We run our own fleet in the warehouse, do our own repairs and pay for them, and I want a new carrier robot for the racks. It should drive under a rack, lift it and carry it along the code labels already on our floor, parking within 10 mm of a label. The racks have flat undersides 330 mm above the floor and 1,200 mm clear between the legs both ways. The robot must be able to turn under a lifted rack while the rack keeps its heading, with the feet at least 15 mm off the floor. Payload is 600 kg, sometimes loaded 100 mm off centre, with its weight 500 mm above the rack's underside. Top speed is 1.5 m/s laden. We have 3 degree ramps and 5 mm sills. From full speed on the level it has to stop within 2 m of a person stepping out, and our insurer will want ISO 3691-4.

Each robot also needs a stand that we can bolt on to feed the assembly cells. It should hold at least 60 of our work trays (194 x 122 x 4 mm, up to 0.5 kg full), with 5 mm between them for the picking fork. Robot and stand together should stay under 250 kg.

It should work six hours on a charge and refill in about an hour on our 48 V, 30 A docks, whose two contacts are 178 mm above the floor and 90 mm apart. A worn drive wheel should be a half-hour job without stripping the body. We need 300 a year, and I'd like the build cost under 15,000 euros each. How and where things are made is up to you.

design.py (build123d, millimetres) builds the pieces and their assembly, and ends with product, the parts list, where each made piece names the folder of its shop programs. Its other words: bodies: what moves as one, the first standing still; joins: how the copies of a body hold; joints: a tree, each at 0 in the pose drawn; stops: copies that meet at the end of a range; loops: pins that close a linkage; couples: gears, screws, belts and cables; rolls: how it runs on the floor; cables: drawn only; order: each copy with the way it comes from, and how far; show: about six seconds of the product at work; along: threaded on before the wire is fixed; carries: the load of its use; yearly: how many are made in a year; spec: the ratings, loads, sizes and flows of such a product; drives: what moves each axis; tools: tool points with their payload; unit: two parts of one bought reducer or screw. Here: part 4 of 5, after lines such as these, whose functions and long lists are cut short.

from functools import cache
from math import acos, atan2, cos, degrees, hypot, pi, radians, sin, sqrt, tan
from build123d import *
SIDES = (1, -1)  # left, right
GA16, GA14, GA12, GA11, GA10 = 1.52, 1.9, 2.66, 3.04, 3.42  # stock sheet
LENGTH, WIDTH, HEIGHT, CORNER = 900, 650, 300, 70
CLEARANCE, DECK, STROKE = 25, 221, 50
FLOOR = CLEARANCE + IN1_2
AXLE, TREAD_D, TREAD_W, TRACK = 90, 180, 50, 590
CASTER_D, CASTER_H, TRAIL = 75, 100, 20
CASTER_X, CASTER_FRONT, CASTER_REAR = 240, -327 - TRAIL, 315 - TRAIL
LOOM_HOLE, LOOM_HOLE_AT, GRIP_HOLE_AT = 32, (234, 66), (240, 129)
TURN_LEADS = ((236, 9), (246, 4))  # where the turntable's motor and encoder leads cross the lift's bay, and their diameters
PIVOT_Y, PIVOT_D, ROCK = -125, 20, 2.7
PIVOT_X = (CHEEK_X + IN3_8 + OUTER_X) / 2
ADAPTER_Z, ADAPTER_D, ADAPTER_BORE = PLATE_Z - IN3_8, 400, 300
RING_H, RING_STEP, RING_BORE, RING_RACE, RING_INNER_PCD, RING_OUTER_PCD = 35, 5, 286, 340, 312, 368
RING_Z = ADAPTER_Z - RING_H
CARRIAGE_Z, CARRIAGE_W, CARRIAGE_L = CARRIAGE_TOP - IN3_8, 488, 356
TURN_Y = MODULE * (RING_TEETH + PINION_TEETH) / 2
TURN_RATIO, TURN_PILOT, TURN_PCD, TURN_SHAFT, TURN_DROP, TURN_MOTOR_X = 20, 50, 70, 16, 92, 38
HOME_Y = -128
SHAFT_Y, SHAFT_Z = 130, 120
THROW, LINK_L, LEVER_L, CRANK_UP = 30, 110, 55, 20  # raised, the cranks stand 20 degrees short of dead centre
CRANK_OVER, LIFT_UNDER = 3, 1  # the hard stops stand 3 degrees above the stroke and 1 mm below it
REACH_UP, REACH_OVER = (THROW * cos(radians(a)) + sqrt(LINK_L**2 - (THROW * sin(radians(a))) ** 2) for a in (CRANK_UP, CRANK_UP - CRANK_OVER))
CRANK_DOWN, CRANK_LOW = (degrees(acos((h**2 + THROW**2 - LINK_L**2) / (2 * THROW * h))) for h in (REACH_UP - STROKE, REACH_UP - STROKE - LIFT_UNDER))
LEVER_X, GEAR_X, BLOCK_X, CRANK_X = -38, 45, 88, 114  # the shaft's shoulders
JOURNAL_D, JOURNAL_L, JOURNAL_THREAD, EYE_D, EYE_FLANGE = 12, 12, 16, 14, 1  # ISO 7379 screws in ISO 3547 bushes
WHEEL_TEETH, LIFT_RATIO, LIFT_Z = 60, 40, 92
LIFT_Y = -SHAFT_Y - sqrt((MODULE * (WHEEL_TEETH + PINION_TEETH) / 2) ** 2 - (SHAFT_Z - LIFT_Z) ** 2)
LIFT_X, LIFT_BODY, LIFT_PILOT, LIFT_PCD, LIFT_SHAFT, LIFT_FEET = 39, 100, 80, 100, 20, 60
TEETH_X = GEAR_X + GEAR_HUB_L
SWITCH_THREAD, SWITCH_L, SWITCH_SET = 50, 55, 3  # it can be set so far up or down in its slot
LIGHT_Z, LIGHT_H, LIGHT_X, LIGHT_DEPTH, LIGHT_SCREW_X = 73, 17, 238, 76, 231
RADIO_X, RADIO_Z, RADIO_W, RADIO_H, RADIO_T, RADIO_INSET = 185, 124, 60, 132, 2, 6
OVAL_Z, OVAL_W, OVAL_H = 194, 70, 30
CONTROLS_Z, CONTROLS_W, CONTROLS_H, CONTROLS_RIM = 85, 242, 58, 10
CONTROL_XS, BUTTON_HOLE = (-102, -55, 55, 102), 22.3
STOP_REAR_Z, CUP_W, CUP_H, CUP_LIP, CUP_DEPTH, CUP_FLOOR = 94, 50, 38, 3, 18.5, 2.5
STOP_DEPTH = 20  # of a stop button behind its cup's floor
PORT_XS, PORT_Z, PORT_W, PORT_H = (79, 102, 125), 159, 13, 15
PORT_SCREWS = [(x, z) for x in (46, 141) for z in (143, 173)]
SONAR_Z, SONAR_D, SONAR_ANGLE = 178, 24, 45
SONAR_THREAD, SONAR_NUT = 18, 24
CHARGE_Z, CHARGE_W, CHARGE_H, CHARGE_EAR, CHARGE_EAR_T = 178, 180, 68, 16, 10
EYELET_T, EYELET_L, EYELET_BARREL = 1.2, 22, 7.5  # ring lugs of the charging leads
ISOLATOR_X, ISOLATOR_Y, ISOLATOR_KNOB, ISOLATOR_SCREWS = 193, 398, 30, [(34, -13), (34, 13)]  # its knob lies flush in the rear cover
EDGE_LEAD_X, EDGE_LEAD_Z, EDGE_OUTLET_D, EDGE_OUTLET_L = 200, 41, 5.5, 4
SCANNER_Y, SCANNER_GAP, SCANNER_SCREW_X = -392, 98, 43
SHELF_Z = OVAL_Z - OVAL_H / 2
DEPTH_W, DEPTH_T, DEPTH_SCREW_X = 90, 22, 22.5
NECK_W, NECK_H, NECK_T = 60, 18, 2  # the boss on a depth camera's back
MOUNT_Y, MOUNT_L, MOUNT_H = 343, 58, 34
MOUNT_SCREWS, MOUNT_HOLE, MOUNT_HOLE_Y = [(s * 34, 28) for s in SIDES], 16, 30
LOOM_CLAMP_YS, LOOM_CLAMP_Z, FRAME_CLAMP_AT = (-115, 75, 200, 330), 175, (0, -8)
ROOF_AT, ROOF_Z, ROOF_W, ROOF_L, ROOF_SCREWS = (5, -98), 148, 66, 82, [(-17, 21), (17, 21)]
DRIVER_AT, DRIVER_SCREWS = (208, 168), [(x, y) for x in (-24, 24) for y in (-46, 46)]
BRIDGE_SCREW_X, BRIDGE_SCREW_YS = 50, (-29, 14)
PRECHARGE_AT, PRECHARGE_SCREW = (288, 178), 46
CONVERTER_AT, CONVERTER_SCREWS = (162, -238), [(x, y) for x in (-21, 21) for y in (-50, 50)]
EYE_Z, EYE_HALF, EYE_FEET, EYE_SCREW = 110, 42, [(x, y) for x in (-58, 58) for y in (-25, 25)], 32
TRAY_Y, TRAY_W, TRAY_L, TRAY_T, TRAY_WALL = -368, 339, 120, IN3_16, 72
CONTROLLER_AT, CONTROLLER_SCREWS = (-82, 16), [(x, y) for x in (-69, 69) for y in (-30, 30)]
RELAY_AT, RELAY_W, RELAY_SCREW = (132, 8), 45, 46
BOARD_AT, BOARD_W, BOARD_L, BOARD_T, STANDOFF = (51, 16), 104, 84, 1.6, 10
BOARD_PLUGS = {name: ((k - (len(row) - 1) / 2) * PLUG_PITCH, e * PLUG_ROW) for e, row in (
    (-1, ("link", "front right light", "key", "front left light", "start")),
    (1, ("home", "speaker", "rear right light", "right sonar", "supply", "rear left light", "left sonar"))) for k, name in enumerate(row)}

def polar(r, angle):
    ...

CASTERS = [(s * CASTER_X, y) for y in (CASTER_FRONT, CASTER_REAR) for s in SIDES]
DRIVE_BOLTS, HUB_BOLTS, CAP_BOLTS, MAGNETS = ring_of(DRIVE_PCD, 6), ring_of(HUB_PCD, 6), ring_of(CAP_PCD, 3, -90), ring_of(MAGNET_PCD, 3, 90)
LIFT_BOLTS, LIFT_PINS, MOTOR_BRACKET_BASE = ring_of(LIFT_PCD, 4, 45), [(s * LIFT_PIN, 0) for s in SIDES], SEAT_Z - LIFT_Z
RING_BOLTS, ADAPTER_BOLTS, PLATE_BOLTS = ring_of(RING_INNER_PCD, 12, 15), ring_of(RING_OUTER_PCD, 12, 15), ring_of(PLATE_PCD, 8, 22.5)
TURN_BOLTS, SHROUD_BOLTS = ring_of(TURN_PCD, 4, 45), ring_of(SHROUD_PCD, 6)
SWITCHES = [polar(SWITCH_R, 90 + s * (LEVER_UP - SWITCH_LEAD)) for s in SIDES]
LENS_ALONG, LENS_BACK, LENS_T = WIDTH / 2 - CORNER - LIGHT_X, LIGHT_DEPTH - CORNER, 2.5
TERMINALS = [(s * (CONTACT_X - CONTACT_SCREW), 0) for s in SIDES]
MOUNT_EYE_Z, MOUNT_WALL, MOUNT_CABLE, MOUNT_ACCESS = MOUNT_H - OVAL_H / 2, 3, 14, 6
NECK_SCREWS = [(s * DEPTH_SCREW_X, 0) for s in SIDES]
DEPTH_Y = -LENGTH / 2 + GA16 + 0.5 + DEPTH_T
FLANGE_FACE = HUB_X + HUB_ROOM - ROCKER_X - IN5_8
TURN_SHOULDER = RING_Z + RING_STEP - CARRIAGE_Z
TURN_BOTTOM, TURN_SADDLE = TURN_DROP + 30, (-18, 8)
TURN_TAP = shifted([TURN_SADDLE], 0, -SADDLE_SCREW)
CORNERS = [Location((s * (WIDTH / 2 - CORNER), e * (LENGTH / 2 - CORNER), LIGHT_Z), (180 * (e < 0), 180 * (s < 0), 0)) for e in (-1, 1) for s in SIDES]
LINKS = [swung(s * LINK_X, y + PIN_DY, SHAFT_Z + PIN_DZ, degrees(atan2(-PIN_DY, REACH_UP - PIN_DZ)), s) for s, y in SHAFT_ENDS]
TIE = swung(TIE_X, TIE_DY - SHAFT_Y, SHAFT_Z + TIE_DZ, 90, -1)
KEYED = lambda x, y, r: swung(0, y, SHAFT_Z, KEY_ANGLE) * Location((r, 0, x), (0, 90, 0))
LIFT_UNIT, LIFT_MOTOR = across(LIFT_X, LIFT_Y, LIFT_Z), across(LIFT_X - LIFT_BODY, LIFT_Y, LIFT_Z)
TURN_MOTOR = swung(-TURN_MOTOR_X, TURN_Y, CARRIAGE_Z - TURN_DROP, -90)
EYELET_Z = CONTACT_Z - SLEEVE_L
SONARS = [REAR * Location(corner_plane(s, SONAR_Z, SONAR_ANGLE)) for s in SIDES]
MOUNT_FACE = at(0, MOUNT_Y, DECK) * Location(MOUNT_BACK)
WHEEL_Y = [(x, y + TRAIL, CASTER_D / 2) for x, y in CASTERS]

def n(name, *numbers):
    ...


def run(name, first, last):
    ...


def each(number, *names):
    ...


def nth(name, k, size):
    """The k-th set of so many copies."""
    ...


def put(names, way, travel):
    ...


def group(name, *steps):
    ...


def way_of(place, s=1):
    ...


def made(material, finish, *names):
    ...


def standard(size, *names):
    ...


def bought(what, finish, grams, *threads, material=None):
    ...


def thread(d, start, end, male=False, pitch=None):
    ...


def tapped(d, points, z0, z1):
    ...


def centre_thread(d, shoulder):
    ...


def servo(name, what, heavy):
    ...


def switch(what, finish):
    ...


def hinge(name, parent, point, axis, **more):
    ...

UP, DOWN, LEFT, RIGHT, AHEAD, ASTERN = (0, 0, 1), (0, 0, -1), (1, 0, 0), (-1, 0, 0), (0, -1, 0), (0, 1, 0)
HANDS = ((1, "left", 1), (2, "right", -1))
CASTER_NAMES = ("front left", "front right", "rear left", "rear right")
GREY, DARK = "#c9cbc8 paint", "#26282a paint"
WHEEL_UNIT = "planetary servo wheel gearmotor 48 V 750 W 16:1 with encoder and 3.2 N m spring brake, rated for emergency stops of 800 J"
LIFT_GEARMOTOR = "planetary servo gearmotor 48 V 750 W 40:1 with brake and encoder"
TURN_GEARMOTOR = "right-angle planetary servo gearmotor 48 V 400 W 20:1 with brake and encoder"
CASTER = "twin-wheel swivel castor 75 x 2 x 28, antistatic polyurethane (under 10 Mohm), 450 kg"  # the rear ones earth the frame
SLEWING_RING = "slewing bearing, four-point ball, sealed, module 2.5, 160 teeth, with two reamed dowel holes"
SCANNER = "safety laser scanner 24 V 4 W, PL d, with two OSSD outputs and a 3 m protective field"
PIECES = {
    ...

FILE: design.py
    **made("steel C45", "blackened steel", "Lift shaft", "Crank", "Lever"),
    **made("alloy steel 42CrMo4", "blackened steel", "Lift wheel"),
    **made("case-hardening steel 16MnCr5", "blackened steel", "Lift pinion", "Turn pinion"),
    **made("TPU", "#8a5230 plastic", "Tread"),
    **made("aluminium 6061-T6", "aluminium", "Plain cap", "Screwed cap", "Pillow block", "Floating block", "Gearmotor bracket", "Table", "Magazine base", "Magazine foot", "Stop rod", "Locator", "Rack pad"),
    **made("aluminium 6061-T6", "#8b8d93 paint", "Comb"),
    **made("aluminium 6061-T6", "#d6d7d6 paint", "Top plate"),
    **made("aluminium 5052-H32", "aluminium", "Rating plate"),
    **made("steel DC01", GREY, "Shroud", "Shroud flange", "Deck", "Left panel", "Right panel", "Front cover", "Rear cover", "Left top", "Right top", "Rear top", "Cover foot", "Control panel", "Hatch"),
    **made("aluminium 5052-H32", GREY, "Riser end", "Riser side", "Riser top", "Riser floor", "Riser drum", "Stand foot", "Stand end", "Stand back", "Stand side", "Stand head"),
    **made("acetal (POM)", "black plastic", "Charging block", "Riser board"),
    **made("acrylic", "black plastic", "Radio window", "Charging surround"),
    **made("ABS", "#9a9c9a plastic", "Stop cup"),
    **made("ABS", "black plastic", "Sensor mount"),
    **made("PC", "#35e8a0 plastic", "Light lens"),
    **made("copper", "nickel", "Charging contact"),
    **made("brass C360", "brass", "Contact sleeve"),
    **made("FR4", "green plastic", "IO board"),

    **standard("ISO4762 M3x8", "Sensor screw"),
    **standard("ISO4762 M4x8", "Tray screw"),
    **standard("ISO4762 M4x10", "Unit screw"),
    **standard("ISO7380 M5x12", "Keeper screw"),
    **standard("ISO4762 M5x12", "Foot screw", "Saddle screw"),
    **standard("ISO4762 M5x25", "Bushing screw"),
    **standard("ISO4762 M5x20", "Locator screw"),
    **standard("ISO4762 M6x12", "Clamp screw"),
    **standard("ISO4762 M6x20", "Drive screw"),
    **standard("ISO4762 M6x22", "Stand screw"),
    **standard("ISO4762 M8x14", "Caster screw"),
    **standard("ISO4762 M8x20", "Hub screw", "Riser screw"),
    **standard("ISO4762 M8x30", "Block screw", "Ring screw"),
    **standard("ISO4762 M10x30", "Bracket screw"),
    **standard("ISO7380 M3x5", "Face screw"),
    **standard("ISO7380 M3x6", "Board screw"),
    **standard("ISO7380 M4x10", "Shroud screw", "Charger screw"),
    **standard("ISO7380 M5x8", "Panel screw"),
    **standard("ISO7380 M5x16", "Turn pinion screw"),
    **standard("ISO7380 M6x20", "Pinion screw"),
    **standard("ISO10642 M3x8", "Deck screw"),
    **standard("ISO10642 M4x12", "Hanger screw"),
    **standard("ISO10642 M4x10", "Cover screw"),
    **standard("ISO10642 M4x20", "Cap screw"),
    **standard("ISO10642 M5x18", "Turn screw"),
    **standard("ISO10642 M5x20", "Contact screw"),
    **standard("ISO10642 M5x25", "Comb screw"),
    **standard("ISO10642 M6x20", "Table screw"),
    **standard("ISO10642 M6x30", "Gearmotor screw", "Rack pad screw"),
    **standard("ISO10642 M6x40", "Magazine screw"),
    **standard("ISO10642 M8x25", "Adapter screw"),
    **standard("ISO10642 M8x30", "Plate screw"),
    **standard("ISO10642 M10x30", "Post screw"),
    **standard("ISO4026 M6x8", "Set screw"),
    **standard("ISO2338 6x16", "Block dowel"),
    **standard("ISO2338 8x28", "Ring dowel"),
    "Terminal screw": {"bought": "ISO10642 M5x25", "finish": "brass", "material": "brass"},
    "Contact nut": {"bought": "ISO4032 M5", "finish": "brass", "material": "brass"},
    **standard("CLINCH M3", "Face nut"),
    **standard("CLINCH M4", "Bracket nut"),
    **standard("CLINCH M6", "Riser nut"),
    **standard("MAGNET 12x3", "Magnet"),
    **standard("ISO4035 M12x1", "Switch nut"),
    **standard("ISO7380 M3x8", "Lens screw"),
    **standard("ISO4032 M3", "Lens nut"),
    **standard("TAPPING 2.9x9.5", "Mount screw"),
    **standard("RIVET 2x2.43", "Rivet"),
    **standard("STANDOFF M3x10", "Standoff"),
    **standard("BEARING 6205", "Bearing inner", "Bearing outer"),
    "Shoulder screw": bought("shoulder screw ISO 7379 12 x 20, M10", "blackened steel", 43, thread(10, (0, 0, 0), (0, 0, -JOURNAL_THREAD), True), material="steel"),
    "Crank key": bought("parallel key DIN 6885 AB 8 x 7 x 22", "steel", 9, material="steel"),
    "Lever key": bought("parallel key DIN 6885 A 8 x 7 x 28", "steel", 12, material="steel"),
    "Gear key": bought("parallel key DIN 6885 A 8 x 7 x 36", "steel", 15, material="steel"),
    "Pivot bush": bought("flanged wrapped bush, PTFE-lined, 20 x 23 x 21.5, bore 20.05 as fitted", "bronze", 20, material="bronze"),
    "Pivot shim": bought("shim washer DIN 988 20 x 28 x 1.2", "steel", 3, material="steel"),
    "Spring washer": bought("conical spring washer DIN 6796 5", "zinc steel", 1, material="spring steel"),
    "Eye bush": bought("flanged wrapped bush, PTFE-lined, 12 x 14 x 9", "bronze", 4, material="bronze"),
    "Linear bushing": bought("flanged self-lubricating plain guide bushing, graphite-plugged bronze, 25 E7 x 40 x 59, square flange as LMK25", "bronze", 430, material="bronze"),
    "Buffer": bought("polyurethane rubber buffer 25 x 15, 90 Shore A, with M6 stud", "black rubber", 14, thread(6, (0, 0, 0), (0, 0, -9), True), material="rubber"),
    "Wall grommet": bought("cable grommet for a 32 mm hole", "black rubber", 4, material="rubber"),
    "Cable grip": bought("split strain-relief grommet for a 32 mm hole, for leads of 9 and 4", "black rubber", 9, material="rubber"),
    "Cable saddle": bought("screw-on cable saddle 26 x 10", "black plastic", 4, material="nylon"),
    "Top grommet": bought("cable grommet for a 16 mm hole", "black rubber", 1, material="rubber"),
    "Loom clamp": bought("self-adhesive flat loom clamp 50 mm", "white plastic", 3, material="nylon"),
    "Battery pad": bought("self-adhesive EPDM foam pad 20 x 20 x 4, faced with slick polyethylene film", "black rubber", 1, material="foam"),
    "Cable lug": bought("ring cable lug 10 mm2, M5, tinned", "zinc steel", 4, material="copper"),
    "Sonar nut": bought("sensor nut M18 x 1", "zinc steel", 7, thread(SONAR_THREAD, (0, 0, 0), (0, 0, 4), pitch=1), material="steel"),
    "Panel nut": bought("panel nut M22 x 1", "zinc steel", 6, thread(22, (0, 0, 0), (0, 0, 4), pitch=1), material="steel"),
    "Caster plate": bought(CASTER, "zinc steel", 540, material="steel"),
    "Caster fork": bought(CASTER, "blackened steel", 330, material="steel"),
    "Caster wheel": bought(CASTER, "dark grey paint", 680, material="cast iron"),
    "Caster tyre": bought(CASTER, "#6b5f35 plastic", 50, material="polyurethane"),
    **servo("Wheel", WHEEL_UNIT, True),
    "Wheel reducer": bought(WHEEL_UNIT, "dark grey paint", 2300, material="steel"),
    "Wheel flange": bought(WHEEL_UNIT, "steel", 1500, *tapped(8, HUB_BOLTS, FLANGE_FACE, FLANGE_FACE - 14), material="steel"),
    **servo("Lift", LIFT_GEARMOTOR, True),
    "Lift reducer": bought(LIFT_GEARMOTOR, "aluminium", 2500, *tapped(6, LIFT_BOLTS, 0, -14), material="steel"),
    "Lift output": bought(LIFT_GEARMOTOR, "steel", 1300, centre_thread(LIFT_SHAFT, TEETH_X - LIFT_X), material="steel"),
    **servo("Turn", TURN_GEARMOTOR, False),
    "Turn reducer": bought(TURN_GEARMOTOR, "aluminium", 1400, *tapped(5, TURN_BOLTS, 0, -10), *tapped(5, TURN_TAP, -TURN_BOTTOM, 10 - TURN_BOTTOM), material="steel"),
    "Turn output": bought(TURN_GEARMOTOR, "steel", 550, centre_thread(TURN_SHAFT, TURN_SHOULDER), material="steel"),
    "Inner ring": bought(SLEWING_RING, "blackened steel", 6100, material="steel"),
    "Toothed ring": bought(SLEWING_RING, "blackened steel", 7700, *tapped(8, ADAPTER_BOLTS, RING_H, RING_H - 20), material="steel"),
    "Battery": bought("LiFePO4 battery pack 48 V 24 Ah with BMS protection, thermistor, charge switch and folding pull handle", "#24508c paint", 12000, material="steel"),
    "Servo driver": bought("two-axis servo driver 48 V, 2 x 20 A, 60 A peak, regenerative, with limit inputs, ramp-stop input (SS1), separately fed brake outputs and safe torque off", "black paint", 850, material="aluminium"),
    "Contactor": bought("main contactor 48 V 100 A, coil 24 V", "black plastic", 400, material="plastic"),
    "Precharge relay": bought("precharge relay 48 V with 22 ohm 50 W resistor, coil 24 V", "black plastic", 140, material="plastic"),
    "Isolator": bought("battery isolator switch 60 V 150 A with flush knob", "#b02820 plastic", 260, material="plastic"),
    "Fuse holder": bought("fuse holder with 60 A and 10 A fuses, 58 V", "#b02820 plastic", 130, material="plastic"),
    "Converter": bought("DC converter 48 V to 24 V, 8 A, three fused outputs, with remote switch input", "aluminium", 480, material="aluminium"),
    "Controller": bought("navigation controller 24 V 15 W with inertial sensor and wireless LAN", "#3a4a5c paint", 750, material="aluminium"),
    "Safety relay": bought("configurable safety relay 24 V 5 W, PL e, for stop buttons, 8k2 safety edges, OSSD, speed and ramp (SS1), with instant outputs and delayed guided contacts", "#e8c21c plastic", 380, material="plastic"),
    "Speaker": bought("voice module with speaker 24 V 5 W", "black plastic", 280, material="plastic"),
    "Floor camera": bought("floor code camera with light ring 24 V 4 W", "black paint", 180, material="aluminium"),
    "Rack camera": bought("rack code camera with light ring 24 V 4 W", "black paint", 150, material="aluminium"),
    "Proximity switch": bought("inductive proximity sensor M12 x 1, 24 V, 4 mm", "brass", 25, thread(12, (0, 0, 0), (0, 0, -SWITCH_THREAD), True, 1), material="brass"),
    "Scanner": bought(SCANNER, "black plastic", 480, material="plastic"),
    "Scanner lamp": bought(SCANNER, "#ff2a18 plastic", 1, material="plastic"),
    "Depth camera": bought("depth camera 24 V 3 W", "#1e1a1c plastic", 80,
                           *[thread(3, (s * DEPTH_SCREW_X, -OVAL_H / 2, DEPTH_T / 2), (s * DEPTH_SCREW_X, 6 - OVAL_H / 2, DEPTH_T / 2)) for s in SIDES],
                           *tapped(3, NECK_SCREWS, -NECK_T, 6 - NECK_T), material="aluminium"),
    "Sonar": bought("ultrasonic sensor M18 x 1, 24 V", "black plastic", 15, thread(SONAR_THREAD, (0, 0, 0), (0, 0, -18), True, 1), material="aluminium"),
    "Port module": bought("panel socket module, Ethernet and 2 USB", "black plastic", 60, *tapped(3, PORT_SCREWS, 0, -5), material="plastic"),
    "Antenna": bought("self-adhesive wireless LAN antenna", "green plastic", 6, material="FR4"),
    "Light strip": bought("self-adhesive LED strip 24 V 1 W", "#35e8a0 plastic", 4, material="silicone"),
    "Key switch": switch("key switch 22 mm, 24 V", "black plastic"),
    "Reset button": switch("lit push button 22 mm, 24 V, red", "#ff4a48 plastic"),
    "Mode switch": switch("selector switch 22 mm, two channels, 24 V, with a spring-return position for the wheel brakes", "black plastic"),
    "Start button": switch("lit push button 22 mm, 24 V, green", "#35e880 plastic"),
    "Stop button": switch("short-body emergency stop button 22 mm, two channels, 24 V, 20 deep, with side lead", "#a3202c plastic"),
    "Safety edge": bought("self-adhesive safety edge 19 x 12, made to length, 24 V, with 8k2 end resistor and 5 mm of travel after it switches", "black rubber", 190, material="rubber"),
    "Warning label": bought("self-adhesive warning label 88 x 88", "#e6cf2e plastic", 2, material="vinyl"),
    "Work tray": {**bought("work tray 194 x 122", "white plastic", 100, material="plastic"), "prop": True},
}

STATOR = ("motor", "brake", "encoder")
TOOLING = (n("Riser floor") + n("Riser drum") + n("Riser side", 1, 2) + n("Riser top") + n("Riser end", 1, 2) + run("Riser screw", 1, 4) + n("Riser board") + each(1, "Stand foot", "Stand end", "Stand back")
           + n("Stand side", 1, 2) + n("Stand head") + run("Stand screw", 1, 4) + run("Riser nut", 1, 6) + n("Table") + run("Table screw", 1, 10) + run("Locator", 1, 4) + run("Locator screw", 1, 8) + run("Magazine foot", 1, 8)
           + run("Magazine screw", 1, 8) + n("Magazine base", 1, 2) + run("Comb", 1, 8) + run("Stop rod", 1, 6) + run("Comb screw", 1, 16) + run("Work tray", 1, 4))

BODIES = {"frame": n("Floor plate")}
for k, hand, s in HANDS:
    BODIES[f"{hand} rocker"] = each(k, "Rocker", "Rocker boss", "Caster pad", "Caster plate", "Wheel shield", "Wheel reducer", *[f"Wheel {p}" for p in STATOR]) + nth("Pivot bush", k, 2) + nth("Caster screw", k, 4) + nth("Drive screw", k, 6)
    BODIES[f"{hand} wheel"] = each(k, "Wheel flange", "Wheel hub", "Tread") + nth("Hub screw", k, 6) + (n("Plain cap") + run("Magnet", 1, 3) if s > 0 else n("Screwed cap") + run("Cap screw", 1, 3))
    BODIES[f"{hand} rotor"] = n("Wheel rotor", k)
for k, name in enumerate(CASTER_NAMES, 1):
    BODIES[f"{name} swivel"] = n("Caster fork", k)
    BODIES[f"{name} caster"] = n("Caster wheel", k) + nth("Caster tyre", k, 2)
    BODIES[f"{name} link"] = n("Link", k) + n("Eye bush", k, k + 4)
for k, name in ((1, "front crank"), (2, "rear crank")):
    BODIES[name] = each(k, "Lift shaft", "Lever", "Lever key") + nth("Crank key", k, 2) + nth("Set screw", k, 3) + nth("Crank", k, 2) + nth("Bearing inner", k, 2) + nth("Shoulder screw", k, 2) + n("Shoulder screw", 8 + k)
BODIES["front crank"] += each(1, "Lift wheel", "Gear key") + n("Set screw", 7)
BODIES["tie rod"] = n("Tie rod") + n("Eye bush", 9, 10)
BODIES["lift pinion"] = each(1, "Lift output", "Lift pinion", "End plate", "Pinion screw")
BODIES["lift rotor"] = n("Lift rotor")
BODIES["lifted frame"] = (each(1, "Lifted frame", "Pinion fence", "Turn reducer", "Inner ring", "Rack camera", *[f"Turn {p}" for p in STATOR]) + run("Link lug", 1, 4) + run("Linear bushing", 1, 4) + run("Nut plate", 1, 4) + run("Bushing screw", 1, 16)
                          + run("Turn screw", 1, 4) + run("Ring screw", 1, 12) + run("Shoulder screw", 5, 8) + n("Proximity switch", 3) + n("Switch nut", 5, 6) + n("Unit screw", 11, 12)
                          + n("Loom clamp", 9) + each(3, "Cable saddle", "Saddle screw"))
BODIES["turn pinion"] = each(1, "Turn output", "Turn pinion", "Turn pinion screw") + n("End plate", 2)
BODIES["turn rotor"] = n("Turn rotor")
BODIES["turntable"] = each(1, "Toothed ring", "Adapter", "Top plate", "Shroud flange", "Shroud") + run("Adapter screw", 1, 12) + n("Ring dowel", 1, 2) + run("Plate screw", 1, 8) + run("Shroud screw", 1, 6) + run("Rack pad", 1, 4) + run("Rack pad screw", 1, 8) + TOOLING


def joined(how, ones, others):
    """Each of ones with each of others."""
    return [[a, b, how] for a in ones for b in others]


def paired(how, ones, others):
    return [[a, b, how] for a, b in zip(ones, others)]


JOINS = [
    # MIG fillets; TIG on the covers, the shroud, the riser and the stand. Screws into metal go in with medium thread locker, which is not listed as a join
    *joined("weld", n("Inner wall", 1, 2) + n("Outer wall", 1, 2) + run("Cross member", 1, 3) + n("Gusset", 1, 2) + n("Pivot cheek", 1, 2) + n("Lift stop") + run("Post socket", 1, 4), n("Floor plate")),
    *paired("weld", 2 * n("Gusset", 1, 2), n("Inner wall", 1, 2) + n("Pivot cheek", 1, 2)),
    *joined("weld", run("Cross member", 1, 3), n("Inner wall", 1, 2)),
    *joined("weld", n("Deck rail", 1, 2), n("Outer wall", 1, 2)),
    *[j for k in (1, 2) for j in joined("weld", n("Caster bridge", k), each(k, "Inner wall", "Outer wall")) + joined("weld", nth("Deck lug", k, 2), n("Outer wall", k))],
    *[j for k in (1, 2) for j in joined("weld", each(k, "Rocker boss", "Caster pad"), n("Rocker", k)) + joined("press", nth("Pivot bush", k, 2), n("Rocker boss", k))],
    *joined("weld", run("Link lug", 1, 4) + n("Pinion fence"), n("Lifted frame")),
    ["Shroud-1", "Shroud flange-1", "weld"],
    *joined("weld", each(1, "Left top", "Right top") + run("Cover foot", 1, 4), n("Front cover")),
    *joined("weld", n("Rear top") + run("Cover foot", 5, 8), n("Rear cover")),
    *joined("weld", n("Riser drum") + n("Riser side", 1, 2), n("Riser floor")),
    *joined("weld", n("Riser side", 1, 2), n("Riser top") + n("Riser end", 1, 2)),
    *joined("weld", n("Riser end", 1, 2), n("Riser top")),
    *joined("weld", each(1, "Stand end", "Stand back") + n("Stand side", 1, 2), each(1, "Stand foot", "Stand head")),
    *joined("weld", each(1, "Stand end", "Stand back"), n("Stand side", 1, 2)),
    *paired("overmould", n("Tread", 1, 2), n("Wheel hub", 1, 2)),
    *joined("glue", run("Magnet", 1, 3), n("Plain cap")),
    *joined("magnet", run("Magnet", 1, 3), n("Wheel hub")),
    *paired("press", n("Wall grommet", 1, 2) + each(1, "Cable grip", "Top grommet"), n("Inner wall", 1, 2, 1) + n("Rear top")),  # sprung into their holes and held by their lips
    *joined("press", run("Block dowel", 1, 6), n("Floor plate")),
    *joined("press", n("Ring dowel", 1, 2), n("Toothed ring")),
    *paired("press", n("Bearing outer", 1, 3), n("Pillow block", 1, 2)),
    *paired("press", run("Bearing inner", 1, 4), n("Lift shaft", 1, 1, 2, 2)),

    *paired("press", run("Eye bush", 1, 10), 2 * run("Link", 1, 4) + 2 * n("Tie rod")),
    # Self-clinching standoffs and nuts: the sheet flows into their undercuts
    *joined("press", run("Standoff", 1, 4), n("Electrical tray")),
    *joined("press", run("Face nut", 1, 10), n("Front cover")),
    *paired("press", run("Bracket nut", 1, 4), n("Scanner bracket", 1, 1) + n("Camera bracket", 1, 1)),
    *joined("press", run("Riser nut", 1, 6), n("Riser top")),
    *paired("glue", run("Light lens", 1, 4), n("Front cover", 1, 1) + n("Rear cover", 1, 1)),
    *paired("glue", run("Light strip", 1, 4), run("Light lens", 1, 4)),
    *paired("glue", n("Antenna", 1, 2), n("Radio window", 1, 2)),
    *paired("glue", n("Stop cup", 1, 2), each(1, "Control panel", "Rear cover")),
    ["Charging surround-1", "Rear cover-1", "glue"],
    *joined("glue", n("Warning label", 1, 2), n("Front cover")),
    *paired("glue", n("Safety edge", 1, 2), each(1, "Front cover", "Rear cover")),
    *paired("glue", run("Loom clamp", 1, 10), 4 * n("Inner wall", 1) + 4 * n("Inner wall", 2) + each(1, "Lifted frame", "Cable roof")),
    *joined("glue", run("Battery pad", 1, 6), n("Battery")),
    *joined("rests", run("Stop rod", 1, 6), n("Table")),
]

LIFT_RANGE, CRANK_RANGE = [-STROKE - LIFT_UNDER, REACH_OVER - REACH_UP], [CRANK_UP - CRANK_LOW, CRANK_OVER]  # from hard stop to hard stop
JOINTS = [
    *[j for k, hand, s in HANDS for j in (
        hinge(f"{hand} rocker", "frame", (s * PIVOT_X, PIVOT_Y, AXLE), LEFT, range=[-ROCK, ROCK], holds_by="load"),  # the floor holds it, by its wheel and its caster
        hinge(f"{hand} wheel", f"{hand} rocker", (s * TRACK / 2, 0, AXLE), LEFT),
        hinge(f"{hand} rotor", f"{hand} rocker", (s * 180, 0, AXLE), LEFT))],
    *[j for name, parent, (x, y), wheel in zip(CASTER_NAMES, ("left rocker", "right rocker", "frame", "frame"), CASTERS, WHEEL_Y) for j in (
        hinge(f"{name} swivel", parent, (x, y, CASTER_H - 16), UP),
        hinge(f"{name} caster", f"{name} swivel", wheel, LEFT))],
    {"name": "lift", "type": "slide", "on": "frame", "moves": "lifted frame", "at": [0, 0, CARRIAGE_Z], "axis": list(UP), "range": LIFT_RANGE},
    hinge("front crank", "frame", (0, -SHAFT_Y, SHAFT_Z), LEFT, range=CRANK_RANGE),
    hinge("rear crank", "frame", (0, SHAFT_Y, SHAFT_Z), LEFT, range=CRANK_RANGE),
    hinge("tie rod", "front crank", TIE.position, LEFT),
    *[hinge(f"{name} link", f"{name.split()[0]} crank", place.position, LEFT) for name, place in zip(CASTER_NAMES, LINKS)],
    hinge("lift pinion", "frame", (LIFT_X, LIFT_Y, LIFT_Z), LEFT),
    hinge("lift rotor", "frame", LIFT_MOTOR.position, LEFT),
    hinge("turntable", "lifted frame", (0, 0, RING_Z + RING_H / 2), UP),
    hinge("turn pinion", "lifted frame", (0, TURN_Y, CARRIAGE_Z), UP),
    hinge("turn rotor", "lifted frame", TURN_MOTOR.position, LEFT),
]


def rocker_steps(k, hand, s):
    out, inward = (s, 0, 0), (-s, 0, 0)
    return [
        group(f"{hand} rocker", n("Rocker", k), put(n("Rocker boss", k), out, 30), put(n("Caster pad", k), DOWN, 90), put(n("Pivot bush", 2 * k - 1), LEFT, 40), put(n("Pivot bush", 2 * k), RIGHT, 40)),
        {"put": [f"@{hand} rocker"], "path": [[0, 0, 33], [0, -620, 0]]},
        put(nth("Pivot shim", k, 2), UP, 150), put(n("Pivot pin", k), out, 130), put(n("Keeper", k), UP, 150), put(nth("Keeper screw", k, 2), inward, 15),
        put(each(k, "Wheel reducer", "Wheel flange", "Wheel rotor", *[f"Wheel {p}" for p in STATOR]), out, 270), put(n("Wheel shield", k), out, 80), put(nth("Drive screw", k, 6), out, 80),
        group(f"{hand} wheel", n("Wheel hub", k), put(n("Tread", k), out, 60)), put([f"@{hand} wheel"], out, 70), put(nth("Hub screw", k, 6), out, 40),  # the tread is moulded in place
    ]


def shaft_steps(k):
    left, right = 2 * k - 1, 2 * k
    keyed = way_of(KEYED(0, 0, 0))
    steps = [n("Lift shaft", k), put(n("Lever key", k), keyed, 20), put(n("Lever", k), RIGHT, 100)]
    if k == 1:
        steps += [put(n("Gear key"), keyed, 20), put(n("Lift wheel"), LEFT, 100), put(n("Set screw", 7), keyed, 70)]
    steps += [
        group(f"block {k}", n("Pillow block", k), put(each(left, "Bearing inner", "Bearing outer"), RIGHT, 25)), put([f"@block {k}"], LEFT, 50),
        put(each(right, "Bearing inner", "Bearing outer"), RIGHT, 50), put(n("Floating block", k), RIGHT, 50),
    ]
    for end, way in ((left, LEFT), (right, RIGHT)):
        steps += [
            put(n("Crank key", end), keyed, 20), put(n("Crank", end), way, 25),
            group(f"link {end}", n("Link", end), put(n("Eye bush", end, end + 4), [-v for v in way], 15)), put([f"@link {end}"], way, 15), put(n("Shoulder screw", end), way, 40),
        ]
    return group(f"shaft {k}", *steps, put(nth("Set screw", k, 3), keyed, 15))


def light_steps(k):
    return [step for c in (2 * k - 1, 2 * k) for inward in [[round(v, 4) for v in (Plane(CORNERS[c - 1]).x_dir + Plane(CORNERS[c - 1]).y_dir) * -sqrt(0.5)]] for step in (
        group(f"light {c}", n("Light lens", c), put(n("Light strip", c), inward, 40)), put([f"@light {c}"], inward, 40))] + [put(nth("Lens screw", k, 2), (0, 2 * k - 3, 0), 15), put(nth("Lens nut", k, 2), (0, 3 - 2 * k, 0), 10)]


def magazine_steps(k):
    return group(f"magazine {k}", n("Magazine base", k), put(nth("Comb", k, 4), UP, 20), put(nth("Comb screw", k, 8), DOWN, 35))


ORDER = [
    {"put": n("Floor plate")},
    *[step for k, hand, s in HANDS for step in (
        group(f"{hand} walls", n("Inner wall", k), put(n("Caster bridge", k), (s, 0, 0), 20), put(n("Outer wall", k), (s, 0, 0), 20)), put([f"@{hand} walls"], UP, 20))],
    put(run("Cross member", 1, 3) + n("Pivot cheek", 1, 2) + n("Lift stop") + run("Post socket", 1, 4), UP, 200), put(n("Gusset", 1, 2), UP, 200),
    put(n("Deck rail", 1, 2) + run("Deck lug", 1, 4), UP, 20),
    put(each(1, "Wall grommet", "Cable grip"), LEFT, 15), put(n("Wall grommet", 2), RIGHT, 15), put(run("Buffer", 1, 4) + run("Block dowel", 1, 6), UP, 200),
    *[step for hand in HANDS for step in rocker_steps(*hand)],
    group("plain cap", n("Plain cap"), put(run("Magnet", 1, 3), RIGHT, 10)), put(["@plain cap"], LEFT, 20), put(n("Screwed cap"), RIGHT, 20), put(run("Cap screw", 1, 3), RIGHT, 25),
    *[put(each(k, "Caster plate", "Caster fork", "Caster wheel") + nth("Caster tyre", k, 2), DOWN, 110) for k in range(1, 5)], put(run("Caster screw", 1, 16), DOWN, 20),

    put(run("Loom clamp", 1, 4), LEFT, 10), put(run("Loom clamp", 5, 8), RIGHT, 10), put(n("Cable saddle", 1, 2), UP, 20), put(n("Saddle screw", 1, 2), UP, 20),
    group("camera bracket", n("Camera bracket"), put(n("Bracket nut", 3, 4), DOWN, 10)),
    put(["@camera bracket"] + n("Switch bracket"), UP, 200), put(run("Foot screw", 1, 6), UP, 20), put(n("Floor camera"), UP, 140), put(n("Unit screw", 9, 10), UP, 20),
    put(n("Switch nut", 2, 4), LEFT, 20), put(n("Proximity switch", 1, 2), LEFT, 60), put(n("Switch nut", 1, 3), RIGHT, 20),
    group("lift drive", n("Gearmotor bracket"), put(each(1, "Lift reducer", "Lift output", "Lift rotor", *[f"Lift {p}" for p in STATOR]), RIGHT, 60), put(run("Gearmotor screw", 1, 4), LEFT, 35)),
    put(["@lift drive"], UP, 220), put(n("Bracket screw", 1, 2), UP, 40),
    group("linkage", n("Tie rod"), put(n("Eye bush", 9, 10), LEFT, 15), shaft_steps(1), put(["@shaft 1"], AHEAD, 150), shaft_steps(2), put(["@shaft 2"], DOWN, 200), put(n("Shoulder screw", 9, 10), RIGHT, 40)),
    # The floating blocks come pushed home on their bearings; the lead-ins draw them out onto their dowels
    put(["@linkage"], UP, 230), put(run("Block screw", 1, 8), UP, 30), put(n("Lift pinion"), LEFT, 35), put(n("End plate"), LEFT, 15), put(n("Pinion screw"), LEFT, 25),
    put(run("Guide post", 1, 4), UP, 200), put(run("Post screw", 1, 4), DOWN, 35),
    put(each(1, "Cable roof", "Gear guard"), UP, 200), put(run("Foot screw", 11, 14) + n("Loom clamp", 10), UP, 20),

    put(n("Servo driver", 1, 2) + each(1, "Contactor", "Converter", "Isolator"), UP, 200), {"put": each(1, "Fuse holder", "Speaker"), "path": [[0, 0, 36], [0, 160, 0]]},
    {"put": n("Precharge relay"), "path": [[0, 0, 10], [-28, 0, 0], [0, 0, 190]]}, put(run("Foot screw", 15, 30), UP, 200), put(run("Unit screw", 1, 8), UP, 20),
    group("battery", n("Battery"), put(n("Battery pad", 1, 2), LEFT, 10), put(n("Battery pad", 3, 4), RIGHT, 10), put(n("Battery pad", 5, 6), UP, 10)),
    put(["@battery"], ASTERN, 210), put(n("Battery clamp", 1, 2), UP, 200), put(run("Clamp screw", 1, 4), UP, 20),
    group("tray", n("Electrical tray"), put(run("Standoff", 1, 4), DOWN, 15), put(each(1, "Controller", "Safety relay", "IO board"), UP, 30), put(run("Tray screw", 1, 6) + run("Board screw", 1, 4), UP, 15)),
    put(["@tray"], AHEAD, 170), put(run("Foot screw", 7, 10), UP, 20),
    group("front sensors", n("Scanner bracket"), put(n("Bracket nut", 1, 2), DOWN, 10), put(n("Depth camera"), UP, 50), put(n("Sensor screw", 3, 4), DOWN, 15)), put(["@front sensors"], AHEAD, 150), put(n("Hanger screw", 1, 2), UP, 15),

    group("lifted frame", n("Lifted frame"), put(run("Link lug", 1, 4), DOWN, 20), put(n("Pinion fence"), UP, 15), put(n("Loom clamp", 9), DOWN, 15),
          put(each(1, "Turn reducer", "Turn output", "Turn rotor", *[f"Turn {p}" for p in STATOR]), DOWN, 50), put(run("Turn screw", 1, 4), UP, 25), put(n("Cable saddle", 3), DOWN, 15), put(n("Saddle screw", 3), DOWN, 15),
          # The dowels are pressed in on the bench, with an anvil under the toothed ring and the inner ring hanging free, so that the balls carry none of the force
          group("slewing ring", each(1, "Toothed ring", "Inner ring"), put(n("Ring dowel", 1, 2), UP, 25)),
          put(["@slewing ring"] + n("Rack camera"), UP, 50), put(run("Ring screw", 1, 12) + n("Unit screw", 11, 12), UP, 40),
          put(n("Turn pinion"), UP, 40), put(n("End plate", 2), UP, 15), put(n("Turn pinion screw"), UP, 25),
          put(n("Switch nut", 5), UP, 40), put(n("Proximity switch", 3), UP, 60), put(n("Switch nut", 6), DOWN, 20),
          put(n("Adapter"), UP, 25), put(run("Adapter screw", 1, 12), UP, 30)),
    # The bushings go on their posts first, and are screwed to the lifted frame last, so that the posts align them
    *[step for k in range(1, 5) for step in (group(f"guide {k}", n("Linear bushing", k), put(n("Nut plate", k), DOWN, 60)), put([f"@guide {k}"], UP, 70))],
    put(["@lifted frame"], UP, 150), put(n("Shoulder screw", 5, 7), LEFT, 40), put(n("Shoulder screw", 6, 8), RIGHT, 40), put(run("Bushing screw", 1, 16), UP, 60),

    put(n("Deck"), UP, 130),
    group("front cover", n("Front cover"), put(run("Face nut", 1, 10), ASTERN, 10), put(each(1, "Left top", "Right top"), UP, 15), put(run("Cover foot", 1, 4), ASTERN, 30), *light_steps(1),
          group("controls", n("Control panel"), put(each(1, "Stop cup", "Key switch", "Reset button", "Mode switch", "Start button"), AHEAD, 40), put(n("Stop button"), AHEAD, 55), put(run("Panel nut", 1, 5), ASTERN, 35)),
          put(["@controls"] + n("Port module"), ASTERN, 30), put(n("Radio window", 1, 2) + n("Hatch"), AHEAD, 15), put(n("Antenna", 1, 2), ASTERN, 20), put(run("Face screw", 1, 18), AHEAD, 12),
          put(n("Warning label", 1, 2), AHEAD, 80), put(n("Safety edge", 1), AHEAD, 120)),
    put(["@front cover"], AHEAD, 120),
    group("rear cover", n("Rear cover"), put(n("Rear top"), UP, 15), put(run("Cover foot", 5, 8), AHEAD, 30), *light_steps(2),
          *[put(n(name, k), way_of(place, s), 35) for k, place in enumerate(SONARS, 1) for name, s in (("Sonar", 1), ("Sonar nut", -1))],
          put(n("Stop cup", 2), ASTERN, 30), put(n("Stop button", 2), ASTERN, 55), put(n("Panel nut", 6), AHEAD, 30),
          group("charger", n("Charging block"), put(n("Charging contact", 1, 2), ASTERN, 15), put(n("Contact screw", 1, 2) + n("Terminal screw", 1, 2), ASTERN, 30), put(n("Contact nut", 1, 2) + n("Contact sleeve", 1, 2), AHEAD, 25),
                put(n("Cable lug", 1, 2), AHEAD, 15), put(n("Spring washer", 1, 2), AHEAD, 15), put(n("Contact nut", 3, 4), AHEAD, 15)),
          put(["@charger"], AHEAD, 30), put(run("Charger screw", 1, 4) + n("Charging surround"), ASTERN, 15),
          put(n("Safety edge", 2), ASTERN, 120), put(n("Top grommet"), UP, 10),
          group("rear sensor", n("Sensor mount"), put(n("Depth camera", 2), way_of(MOUNT_FACE), 15), put(n("Sensor screw", 5, 6), way_of(MOUNT_FACE, -1), 70)), put(["@rear sensor"], UP, 15), put(n("Mount screw", 1, 2), DOWN, 15)),
    put(["@rear cover"], ASTERN, 120),
    put(run("Deck screw", 1, 12), UP, 12), put(n("Cover screw", 1, 2, 5, 6), LEFT, 15), put(n("Cover screw", 3, 4, 7, 8), RIGHT, 15),
    put(each(1, "Scanner", "Scanner lamp"), UP, 60), put(n("Sensor screw", 1, 2), UP, 50),
    group("left panel", n("Left panel"), put(n("Rating plate"), LEFT, 10), put(run("Rivet", 1, 4), LEFT, 10)),  # their second heads are set here
    put(["@left panel"], LEFT, 30), put(n("Right panel"), RIGHT, 30), put(run("Panel screw", 1, 6), LEFT, 15), put(run("Panel screw", 7, 12), RIGHT, 15),
    group("shroud", n("Shroud flange"), put(n("Shroud"), DOWN, 15)),
    group("plate", n("Top plate"), put(["@shroud"], DOWN, 15), put(run("Shroud screw", 1, 6), DOWN, 15)), put(["@plate"], UP, 100), put(run("Plate screw", 1, 8), UP, 35),
    put(run("Rack pad", 1, 4), UP, 15), put(run("Rack pad screw", 1, 8), UP, 35),

    group("riser top", n("Riser top"), put(run("Riser nut", 1, 6), DOWN, 10)),
    group("riser", n("Riser floor"), put(n("Riser drum"), UP, 15), put(n("Riser side", 1), LEFT, 15), put(n("Riser side", 2), RIGHT, 15), put(["@riser top"], UP, 20), put(n("Riser end", 1), AHEAD, 15), put(n("Riser end", 2), ASTERN, 15)),
    put(["@riser"], UP, 15), put(run("Riser screw", 1, 4), UP, 25), put(n("Riser board"), UP, 15), put(n("Table screw", 9, 10), UP, 25),
    group("stand", n("Stand foot"), put(n("Stand side", 1, 2), UP, 15), put(n("Stand end", 1), AHEAD, 15), put(n("Stand back"), ASTERN, 15), put(n("Stand head"), UP, 15)),
    put(["@stand"], UP, 15), put(run("Stand screw", 1, 4), UP, 25), put(n("Table"), UP, 15), put(run("Table screw", 1, 8), UP, 25),
    put(run("Locator", 1, 4) + run("Magazine foot", 1, 8), UP, 15), put(run("Locator screw", 1, 8), UP, 25),
    magazine_steps(1), magazine_steps(2), put(["@magazine 1", "@magazine 2"], UP, 30), put(run("Magazine screw", 1, 8), DOWN, 45),
    put(n("Work tray", 1, 3), AHEAD, 150), put(n("Work tray", 2, 4), ASTERN, 150), put(run("Stop rod", 1, 6), UP, 215),
]


def lead(d, finish, *corners):
    """A cable through corners (x, y, z) on the frame, (x, y, z, body) or (x, y, z, body, radius), bent round them at four diameters; a corner on no body hangs free."""
    spots = [Vector(*c[:3]) for c in corners]
    bodies = [c[3] if len(c) > 3 else "frame" for c in corners]
    legs = [b - a for a, b in zip(spots, spots[1:])]
    room = [leg.length / (1 if k in (0, len(legs) - 1) else 2) for k, leg in enumerate(legs)]
    points = [(bodies[0], spots[0], legs[0])]
    for k in range(1, len(legs)):
        radius = corners[k][4] if len(corners[k]) > 4 else 4 * d
        trim = min(radius * max(0.5, tan(radians(legs[k - 1].get_angle(legs[k])) / 2)), room[k - 1], room[k])
        points += [(bodies[k], spots[k] + leg.normalized() * s * trim, leg) for s, leg in ((-1, legs[k - 1]), (1, legs[k])) if bodies[k]]
    points.append((bodies[-1], spots[-1], legs[-1]))
    points = points[:1] + [p for p, following in zip(points[1:], points[2:]) if (p[1] - spots[0]).length > 1.5 and (p[1] - following[1]).length > 1.5] + points[-1:]
    return {"d": d, "finish": finish, "through": [[body, [round(v, 2) for v in spot], [round(v, 4) for v in way.normalized()]] for body, spot, way in points]}


def socket(name):
    return BOARD_AT[0] + BOARD_PLUGS[name][0], TRAY_Y + BOARD_AT[1] + BOARD_PLUGS[name][1], FLOOR + STANDOFF + BOARD_T


def port(k, row):
    return CONTROLLER_AT[0] + 13 * (k - 4), TRAY_Y + CONTROLLER_AT[1] + 30 * row, FLOOR + TRAY_T + 48


def terminal(k, row):
    return RELAY_AT[0] + 7 * k, TRAY_Y + RELAY_AT[1] + 29 * row, FLOOR + TRAY_T + 62


def down_to(end, z):
    return (*end[:2], z), end


def forward_to(end, s, y, z):
    """Along the inner wall on side s from y, across behind the tray and down."""
    return (s * LANE_X, y, z), (s * LANE_X, LANE_Y, z), (end[0], LANE_Y, z), *down_to(end, z)


def over_roof(x, end):
    """Through the clamp on the cable roof, over the lift's gearmotor and down."""
    return (x, -80, ON_ROOF), (x, -270, ON_ROOF), *down_to(end, ON_ROOF)


def from_panel(k, z):
    return (CONTROL_XS[k], PANEL_BACK, CONTROLS_Z), (CONTROL_XS[k], PANEL_LANE, CONTROLS_Z), (CONTROL_XS[k], PANEL_LANE, z)


def rolling(x, end):
    """Through the clamp under the lifted frame, round a loop that rolls as the frame sinks, and over the cable roof."""
    return (x, LOOP_Y, UNDER_FRAME, RAISED, LOOP_R), (x, LOOP_Y, ON_ROOF, "frame", LOOP_R), *over_roof(x, end)


def outlet(x, z):
    """Up from the converter's 24 V strip."""
    return down_to((x, CONVERTER_AT[1] - 35, CONVERTER_TOP), z)[::-1]


# Cable lanes and plugs
LANE_X, LANE_Y, PANEL_LANE, REAR_LANE = 167, -296, -406, 412
PANEL_BACK, PACK_PLUG_X, LIGHT_LEAD_X, LIGHT_LEAD_Y = GA16 + 30 - LENGTH / 2, 73, 248, LENGTH / 2 - GA16 - LENS_T - 2
STRIP_IN, STRIP_OUT, STRIP_FRONT, STRIP_REAR, DRIVER_TOP = DRIVER_AT[0] - 21, DRIVER_AT[0] + 21, DRIVER_AT[1] - 40, DRIVER_AT[1] + 40, FLOOR + 138
FUSE_Y, CONTACTOR_Y, CONVERTER_TOP, PRECHARGE_TOP = CASTER_REAR + BRIDGE_SCREW_YS[1], CASTER_REAR + BRIDGE_SCREW_YS[0], FLOOR + 46, FLOOR + 40
SOCKET_Z, TURN_SOCKET_Z, RAISED = AXLE + 46, CARRIAGE_Z - TURN_BOTTOM - 5, "lifted frame"
ON_ROOF, UNDER_FRAME, EDGE_LEAD_Y = ROOF_Z + 3.5, CARRIAGE_Z - 4.5, LENGTH / 2 - EDGE_OUTLET_L
LOOP_Y, LOOP_R = 62, (UNDER_FRAME - STROKE - LIFT_UNDER - ON_ROOF) / 2 - 1
(TURN_POWER_Y, _), (TURN_SIGNAL_Y, _), GRIP_Z = *TURN_LEADS, GRIP_HOLE_AT[1]
EYELET_Y = LENGTH / 2 - GA16 - CHARGE_EAR_T + EYELET_Z - EYELET_BARREL / 2 + 0.4
STOP_LEAD_Y = LENGTH / 2 - CUP_DEPTH - STOP_DEPTH + 3.5
SONAR_BACK = [v + w for v, w in zip((WIDTH / 2 - CORNER, LENGTH / 2 - CORNER), polar(CORNER - 24, SONAR_ANGLE))]
PLUS, MINUS, MOTOR, FEEDBACK, SIGNAL, SAFETY, DATA = (f"{colour} plastic" for colour in ("red", "black", "orange", "green", "grey", "yellow", "blue"))

# Supply rails
#   48 V, 60 A: battery (24 Ah, BMS) > isolator > 60 A fuse > contactor > left driver > right driver, 16 mm2; each driver's minus returns to the battery.
#     Both wheels at rated power draw 37 A, and 110 A for a second at peak. The precharge relay bridges the contactor through 22 ohm (2.5 A) for 0.5 s before it closes
#     A laden ramp stop feeds 1 kJ back, 25 A at first; charging ends at 95%, so the battery always takes it
#   48 V, 30 A: charging contacts > sleeves > ring lugs > the battery's charge switch, which keeps them dead until the dock is confirmed, 10 mm2
#   24 V, 8 A (4.8 A used): isolator > 10 A fuse > converter, started by the key switch, 1.5 mm2 > a fused output each for the safety relay (5 A), the controller (3 A)
#     and the IO board (1.5 A), 0.75 mm2
#   5 V, 50 mA: the IO board's regulator > its processor and line driver
# Drives: 20 A rated, 60 A peak a channel; 2.5 mm2 to the 750 W motors, 1.5 mm2 to the 400 W one; the brake's pair runs in the motor's sleeve, the encoder has a cable of its own
#   left driver: left wheel and turntable; right driver: right wheel and lift, with both lift switches on its limit inputs
#   CAN: controller > right driver > left driver, and > battery; its cable brings the drivers 24 V for their logic only
# Stop circuit, two channels: both stop buttons, both safety edges (8k2 inputs), the scanner's OSSDs, the mode switch and the reset button > safety relay
#   Instant outputs > the drivers' ramp-stop inputs, by a lead of their own
#   Delayed outputs > contactor and precharge coils, safe torque off, and, through two guided contacts in series, the only 24 V of all four brakes
#   Both go to the left and, by the link, the right driver. The second cable brings the wheels' speeds back, by which the relay watches the ramp and the limits
#   Scanner and stop buttons (category 1, SS1): the motors brake at 0.9 m/s2, which needs a friction of 0.23 with the load 100 aft. At standstill, or after
#     1.9 s at the latest, brakes and torque drop, so the brakes only hold. A stop button then opens the contactor too, and needs a reset
#     From 1.5 m/s: 0.3 m of response and 1.25 m of ramp, in a field of 2 m; the relay picks the field by the speed
#   Safety edges, a wheel 0.15 m/s over its ramp or over its limit, or a lost supply (category 0): all drops at once, and the spring brakes (3.2 N m) stop it
#     whatever the software does: 1.3 m/s2, 0.9 m and 490 J a brake from full speed, laden. After each such stop and each charge the drivers try each
#     wheel brake with 3 N m, and the robot stays where it is if one slips
#   Astern only the rear edge guards it, so it backs at 0.03 m/s, onto its dock, and otherwise turns round. The relay trips when the wheels' mean is over
#     0.04 m/s astern: 80 ms of response and the brakes then take 4 mm of the edge's 5
#   Held against its spring, the mode switch makes the relay feed the wheel brakes alone, with the torque off and only while both stop buttons are out
# Controller: scanner, both depth cameras, floor and rack camera (each with its 24 V in the same cable), antennas, service ports, the relay's state, RS-485 to the IO board
# IO board: inputs for key and start, turntable home and both sonars; outputs for four lights, start lamp and speaker
# Each cable holds all the cores of what it serves and ends in a keyed plug; cores, most plugs and the slack for taking a cover off are not drawn
CABLES = [
    # Battery, isolator, fuses, contactor, precharge, drivers and charging contacts
    lead(8, PLUS, (PACK_PLUG_X, ISOLATOR_Y + 13, 135), (ISOLATOR_X - 21, ISOLATOR_Y + 13, 135)),
    lead(8, PLUS, (CASTER_X - 31, ISOLATOR_Y - 20, 138), (CASTER_X - 31, FUSE_Y + 7, 138)),
    lead(8, PLUS, (CASTER_X + 37, FUSE_Y, 139), (303, FUSE_Y, 139), (303, CONTACTOR_Y, 168), (CASTER_X + 25, CONTACTOR_Y, 168)),
    lead(8, PLUS, (CASTER_X - 15, CONTACTOR_Y - 7, 167), (CASTER_X - 15, STRIP_REAR, 167)),
    lead(8, PLUS, *[(s * x, y, z) for s in SIDES for x, y, z in [(STRIP_IN, STRIP_REAR, 70), (STRIP_IN, 240, 70), (132, 240, 70), (92, 240, FLOOR + 4.5)][::s]]),
    *[lead(8, MINUS, (s * PACK_PLUG_X, REAR_LANE, z), (s * STRIP_IN, REAR_LANE, z), (s * STRIP_IN, STRIP_REAR, z)) for s, z in zip(SIDES, (153, 122))],
    lead(4, PLUS, *down_to((PRECHARGE_AT[0] + 6, 196, PRECHARGE_TOP), 145)[::-1], (252, 218, 145), (252, CONTACTOR_Y - 21, 145)),
    *[lead(6, finish, (x, EYELET_Y, CHARGE_Z - EYELET_L), (x - 3 * s, 424, 124), (s * 43, 414, 124)) for s, (x, _), finish in zip(SIDES, TERMINALS, (PLUS, MINUS))],

    # Converter
    lead(4, PLUS, (CASTER_X - 42, FUSE_Y, 123), (LANE_X, FUSE_Y, 123), (LANE_X, FUSE_Y, 155), *down_to((LANE_X, CONVERTER_AT[1] + 35, CONVERTER_TOP), 155)),
    lead(4, MINUS, (STRIP_IN + 5, STRIP_REAR, 165), (STRIP_IN + 5, 224, 165), (LANE_X, 224, 165), (LANE_X, -182, 165), *down_to((145, CONVERTER_AT[1] + 33, CONVERTER_TOP), 165)),
    lead(4, PLUS, *outlet(terminal(2.5, 1)[0], 135), *down_to(terminal(2.5, 1), 135)),
    *[lead(4, PLUS, *outlet(x, z), (x - 25, LANE_Y, z), (end[0], LANE_Y, z), *down_to(end, z)) for x, z, end in ((140, 126, socket("supply")), (178, 144, port(1, 1)))],

    # Motors with their brakes, and encoders. The turntable's two bow between their saddle and the wall's grip, which stands level with the middle of the stroke
    *[c for _, hand, s in HANDS for body in [f"{hand} rocker"] for c in (
        lead(11, MOTOR, (s * 207, 9, SOCKET_Z, body), (s * 207, 26, SOCKET_Z, body), (s * STRIP_IN, 95, SOCKET_Z, None), (s * STRIP_IN, STRIP_FRONT, SOCKET_Z)),
        lead(4, FEEDBACK, (s * 89, 8, SOCKET_Z, body), (s * 89, 28, SOCKET_Z, body), (s * 175, 28, SOCKET_Z, body), (s * 175, 70, SOCKET_Z, None), (s * 182, 100, 114, None), (s * 182, STRIP_FRONT, 114)))],
    lead(11, MOTOR, (-93, LIFT_Y, LIFT_Z + 46), (-182, LIFT_Y, LIFT_Z + 46), (-182, -150, LIFT_Z + 46), (-182, -80, 160), (-182, STRIP_FRONT, 160)),
    lead(4, FEEDBACK, (-201, LIFT_Y + 8, LIFT_Z + 45), (-201, -170, LIFT_Z + 45), (-192, -120, 160), (-192, STRIP_FRONT, 160)),
    lead(9, MOTOR, (-TURN_MOTOR_X - 10, 229, TURN_SOCKET_Z, RAISED), (-10, 229, TURN_SOCKET_Z, RAISED), (70, 208, 140, None), (135, TURN_POWER_Y, GRIP_Z), (STRIP_IN + 4, TURN_POWER_Y, GRIP_Z), (STRIP_IN + 4, STRIP_REAR, GRIP_Z)),
    lead(4, FEEDBACK, (-134, TURN_Y + 8, TURN_SOCKET_Z, RAISED), (-134, 247, TURN_SOCKET_Z, RAISED), (-50, 243, TURN_SOCKET_Z, RAISED), (-10, 243, TURN_SOCKET_Z, RAISED), (70, 222, 140, None),
         (142, TURN_SIGNAL_Y, GRIP_Z), (190, TURN_SIGNAL_Y, GRIP_Z), (STRIP_OUT - 5, 226, GRIP_Z), (STRIP_OUT - 5, STRIP_REAR, GRIP_Z)),

    # CAN; ramp stop; safe torque off, brake supply and speeds; the link between the drivers, which carries all of these
    lead(4, DATA, (-DRIVER_AT[0], 150, DRIVER_TOP), (-DRIVER_AT[0], 150, 195), *forward_to(port(0, 1), -1, 150, 195)),
    lead(4, SAFETY, (STRIP_IN, STRIP_FRONT, 164), (STRIP_IN, 114, 164), (LANE_X, 98, LOOM_CLAMP_Z), (LANE_X, terminal(-0.5, -1)[1], LOOM_CLAMP_Z), *down_to(terminal(-0.5, -1), LOOM_CLAMP_Z)),
    lead(5, SAFETY, (DRIVER_AT[0], 150, DRIVER_TOP), (DRIVER_AT[0], 150, 195), *forward_to(terminal(-0.5, 1), 1, 150, 195)),
    lead(5, SAFETY, *[(s * x, y, z) for s in SIDES for x, y, z in [(STRIP_OUT, STRIP_REAR, 69), (STRIP_OUT, 226, 66), (195, 228, 59), (135, 231, 59), (100, 231, FLOOR + 3)][::s]]),
    lead(4, DATA, (-PACK_PLUG_X, REAR_LANE, 148), (-STRIP_IN, REAR_LANE, 148), (-STRIP_IN, STRIP_REAR, 148)),

    # Stop circuit
    lead(3, SAFETY, (CASTER_X - 33, CONTACTOR_Y, 140), (176, CONTACTOR_Y, 140), (176, 246, 160), *forward_to(terminal(1.5, 1), 1, 222, 160)),
    lead(3, SAFETY, *down_to((PRECHARGE_AT[0] - 8, 213, PRECHARGE_TOP), 187)[::-1], *forward_to(terminal(0.5, 1), 1, 213, 187)),
    lead(4, SAFETY, (0, STOP_LEAD_Y, STOP_REAR_Z - 10), (0, STOP_LEAD_Y, 46), (-70, 410, 46), (-LANE_X, 410, 46), (-LANE_X, 375, 46), *forward_to(terminal(-2.5, 1), -1, 375, 160)),
    lead(4, SAFETY, *down_to((0, GA16 - STOP_LEAD_Y, CONTROLS_Z + 10), 140)[::-1], (terminal(-1.5, -1)[0], GA16 - STOP_LEAD_Y, 140), *down_to(terminal(-1.5, -1), 140)),
    lead(3, SAFETY, (-EDGE_LEAD_X, EDGE_LEAD_Y, EDGE_LEAD_Z), (-EDGE_LEAD_X, 431, EDGE_LEAD_Z), (-LANE_X, 431, EDGE_LEAD_Z), *forward_to(terminal(-1.5, 1), -1, 431, 175)),
    lead(3, SAFETY, (EDGE_LEAD_X, -EDGE_LEAD_Y, EDGE_LEAD_Z), (EDGE_LEAD_X, -424, EDGE_LEAD_Z), (EDGE_LEAD_X, -424, 135), *down_to(terminal(2.5, -1), 135)),
    lead(4, SAFETY, *down_to((6, SCANNER_Y, SHELF_Z), 160)[::-1], *down_to(terminal(-2.5, -1), 160)),
    *[lead(3, SAFETY, *from_panel(k, z), (x, PANEL_LANE, z), *down_to(terminal(j, -1), z)) for k, x, z, j in ((1, 110, 128, 0.5), (2, 124, 122, 1.5))],
    lead(4, DATA, *down_to((RELAY_AT[0], TRAY_Y + RELAY_AT[1], FLOOR + TRAY_T + 78), 140)[::-1], (port(7, 1)[0], TRAY_Y + RELAY_AT[1], 140), *down_to(port(7, 1), 140)),

    # Switches, lights, speaker, sonars and proximity switches
    lead(3, SIGNAL, *from_panel(0, 134), (socket("key")[0], PANEL_LANE, 134), *down_to(socket("key"), 134)),
    lead(3, SIGNAL, *from_panel(3, 110), *down_to(socket("start"), 110)),
    *[c for _, hand, s in HANDS for end in [socket(f"front {hand} light")] for c in (
        lead(3, SIGNAL, (s * LIGHT_LEAD_X, -LIGHT_LEAD_Y, LIGHT_Z), (s * LIGHT_LEAD_X, -433, LIGHT_Z), (s * 160, -433, LIGHT_Z), (s * 160, -433, 116), (end[0], -433, 116), *down_to(end, 116)),
        lead(3, SIGNAL, (s * LIGHT_LEAD_X, LIGHT_LEAD_Y, LIGHT_Z), (s * LIGHT_LEAD_X, 424, LIGHT_Z), (s * LANE_X, 424, LIGHT_Z), *forward_to(socket(f"rear {hand} light"), s, 424, 170)),
        lead(3, SIGNAL, (s * SONAR_BACK[0], SONAR_BACK[1], SONAR_Z), (s * (SONAR_BACK[0] - 22), SONAR_BACK[1] - 22, SONAR_Z), *forward_to(socket(f"{hand} sonar"), s, SONAR_BACK[1] - 22, 180)))],
    lead(3, SIGNAL, (10 - CASTER_X, CONTACTOR_Y + 20, 155), *forward_to(socket("speaker"), -1, CONTACTOR_Y + 20, 155)),
    *[lead(3, SIGNAL, (LEVER_X + 2 + SWITCH_L, SHAFT_Y + y, SHAFT_Z + z), (x, SHAFT_Y + y, SHAFT_Z + z), (x, SHAFT_Y + y, FLOOR + 2), (x, lane, FLOOR + 2), (-78, lane, FLOOR + 2),
           (-112, lane + 5, 76.5), (-STRIP_OUT + out, lane + 5, 76.5), (-STRIP_OUT + out, STRIP_REAR, 76.5)) for (y, z), x, lane, out in zip(SWITCHES, (41, 35), (226.5, 223), (-4, 4))],
    lead(3, SIGNAL, (0, HOME_Y, ADAPTER_Z - 2 - SWITCH_L, RAISED), (0, HOME_Y, 250, RAISED), (10, -95, 250, RAISED), (10, -55, UNDER_FRAME, RAISED), *rolling(10, socket("home"))),

    # Scanner, cameras, antennas and ports
    lead(4, DATA, *down_to((-6, SCANNER_Y, SHELF_Z), 160)[::-1], *down_to(port(6, -1), 160)),
    lead(4, DATA, (-DEPTH_W / 2, DEPTH_Y - DEPTH_T / 2, OVAL_Z), (port(5, -1)[0], DEPTH_Y - DEPTH_T / 2, OVAL_Z), *down_to(port(5, -1), OVAL_Z)),
    lead(4, DATA, tuple(MOUNT_FACE.position), (0, MOUNT_Y + MOUNT_HOLE_Y, DECK + MOUNT_EYE_Z), (0, MOUNT_Y + MOUNT_HOLE_Y, 209), (0, REAR_LANE, 209), *forward_to(port(2, 1), -1, REAR_LANE, 187)),
    lead(4, DATA, (-10, -25, EYE_Z + 33), (-10, -42, EYE_Z + 33), *over_roof(-7, port(8, 1))),
    lead(4, DATA, (-12, -22, 305, RAISED), (-12, -44, 305, RAISED), (-36, -66, 305, RAISED), (-36, -66, UNDER_FRAME, RAISED), (-14, -36, UNDER_FRAME, RAISED), *rolling(-14, port(6, 1))),
    lead(4, DATA, (PORT_XS[1], GA16 + 24 - LENGTH / 2, PORT_Z), (PORT_XS[1], -409, PORT_Z), (0, -409, 148), *down_to(port(7, -1), 148)),
    lead(4, DATA, *down_to(socket("link"), 110)[::-1], *down_to(port(8, -1), 110)),
    *[lead(2, MINUS, (s * RADIO_X, 6 - LENGTH / 2, RADIO_Z + 35), (s * RADIO_X, -416, RADIO_Z + 35), (port(k, -1)[0], -416, 168), *down_to(port(k, -1), 168)) for s, k in zip(SIDES, (3, 1))],
]
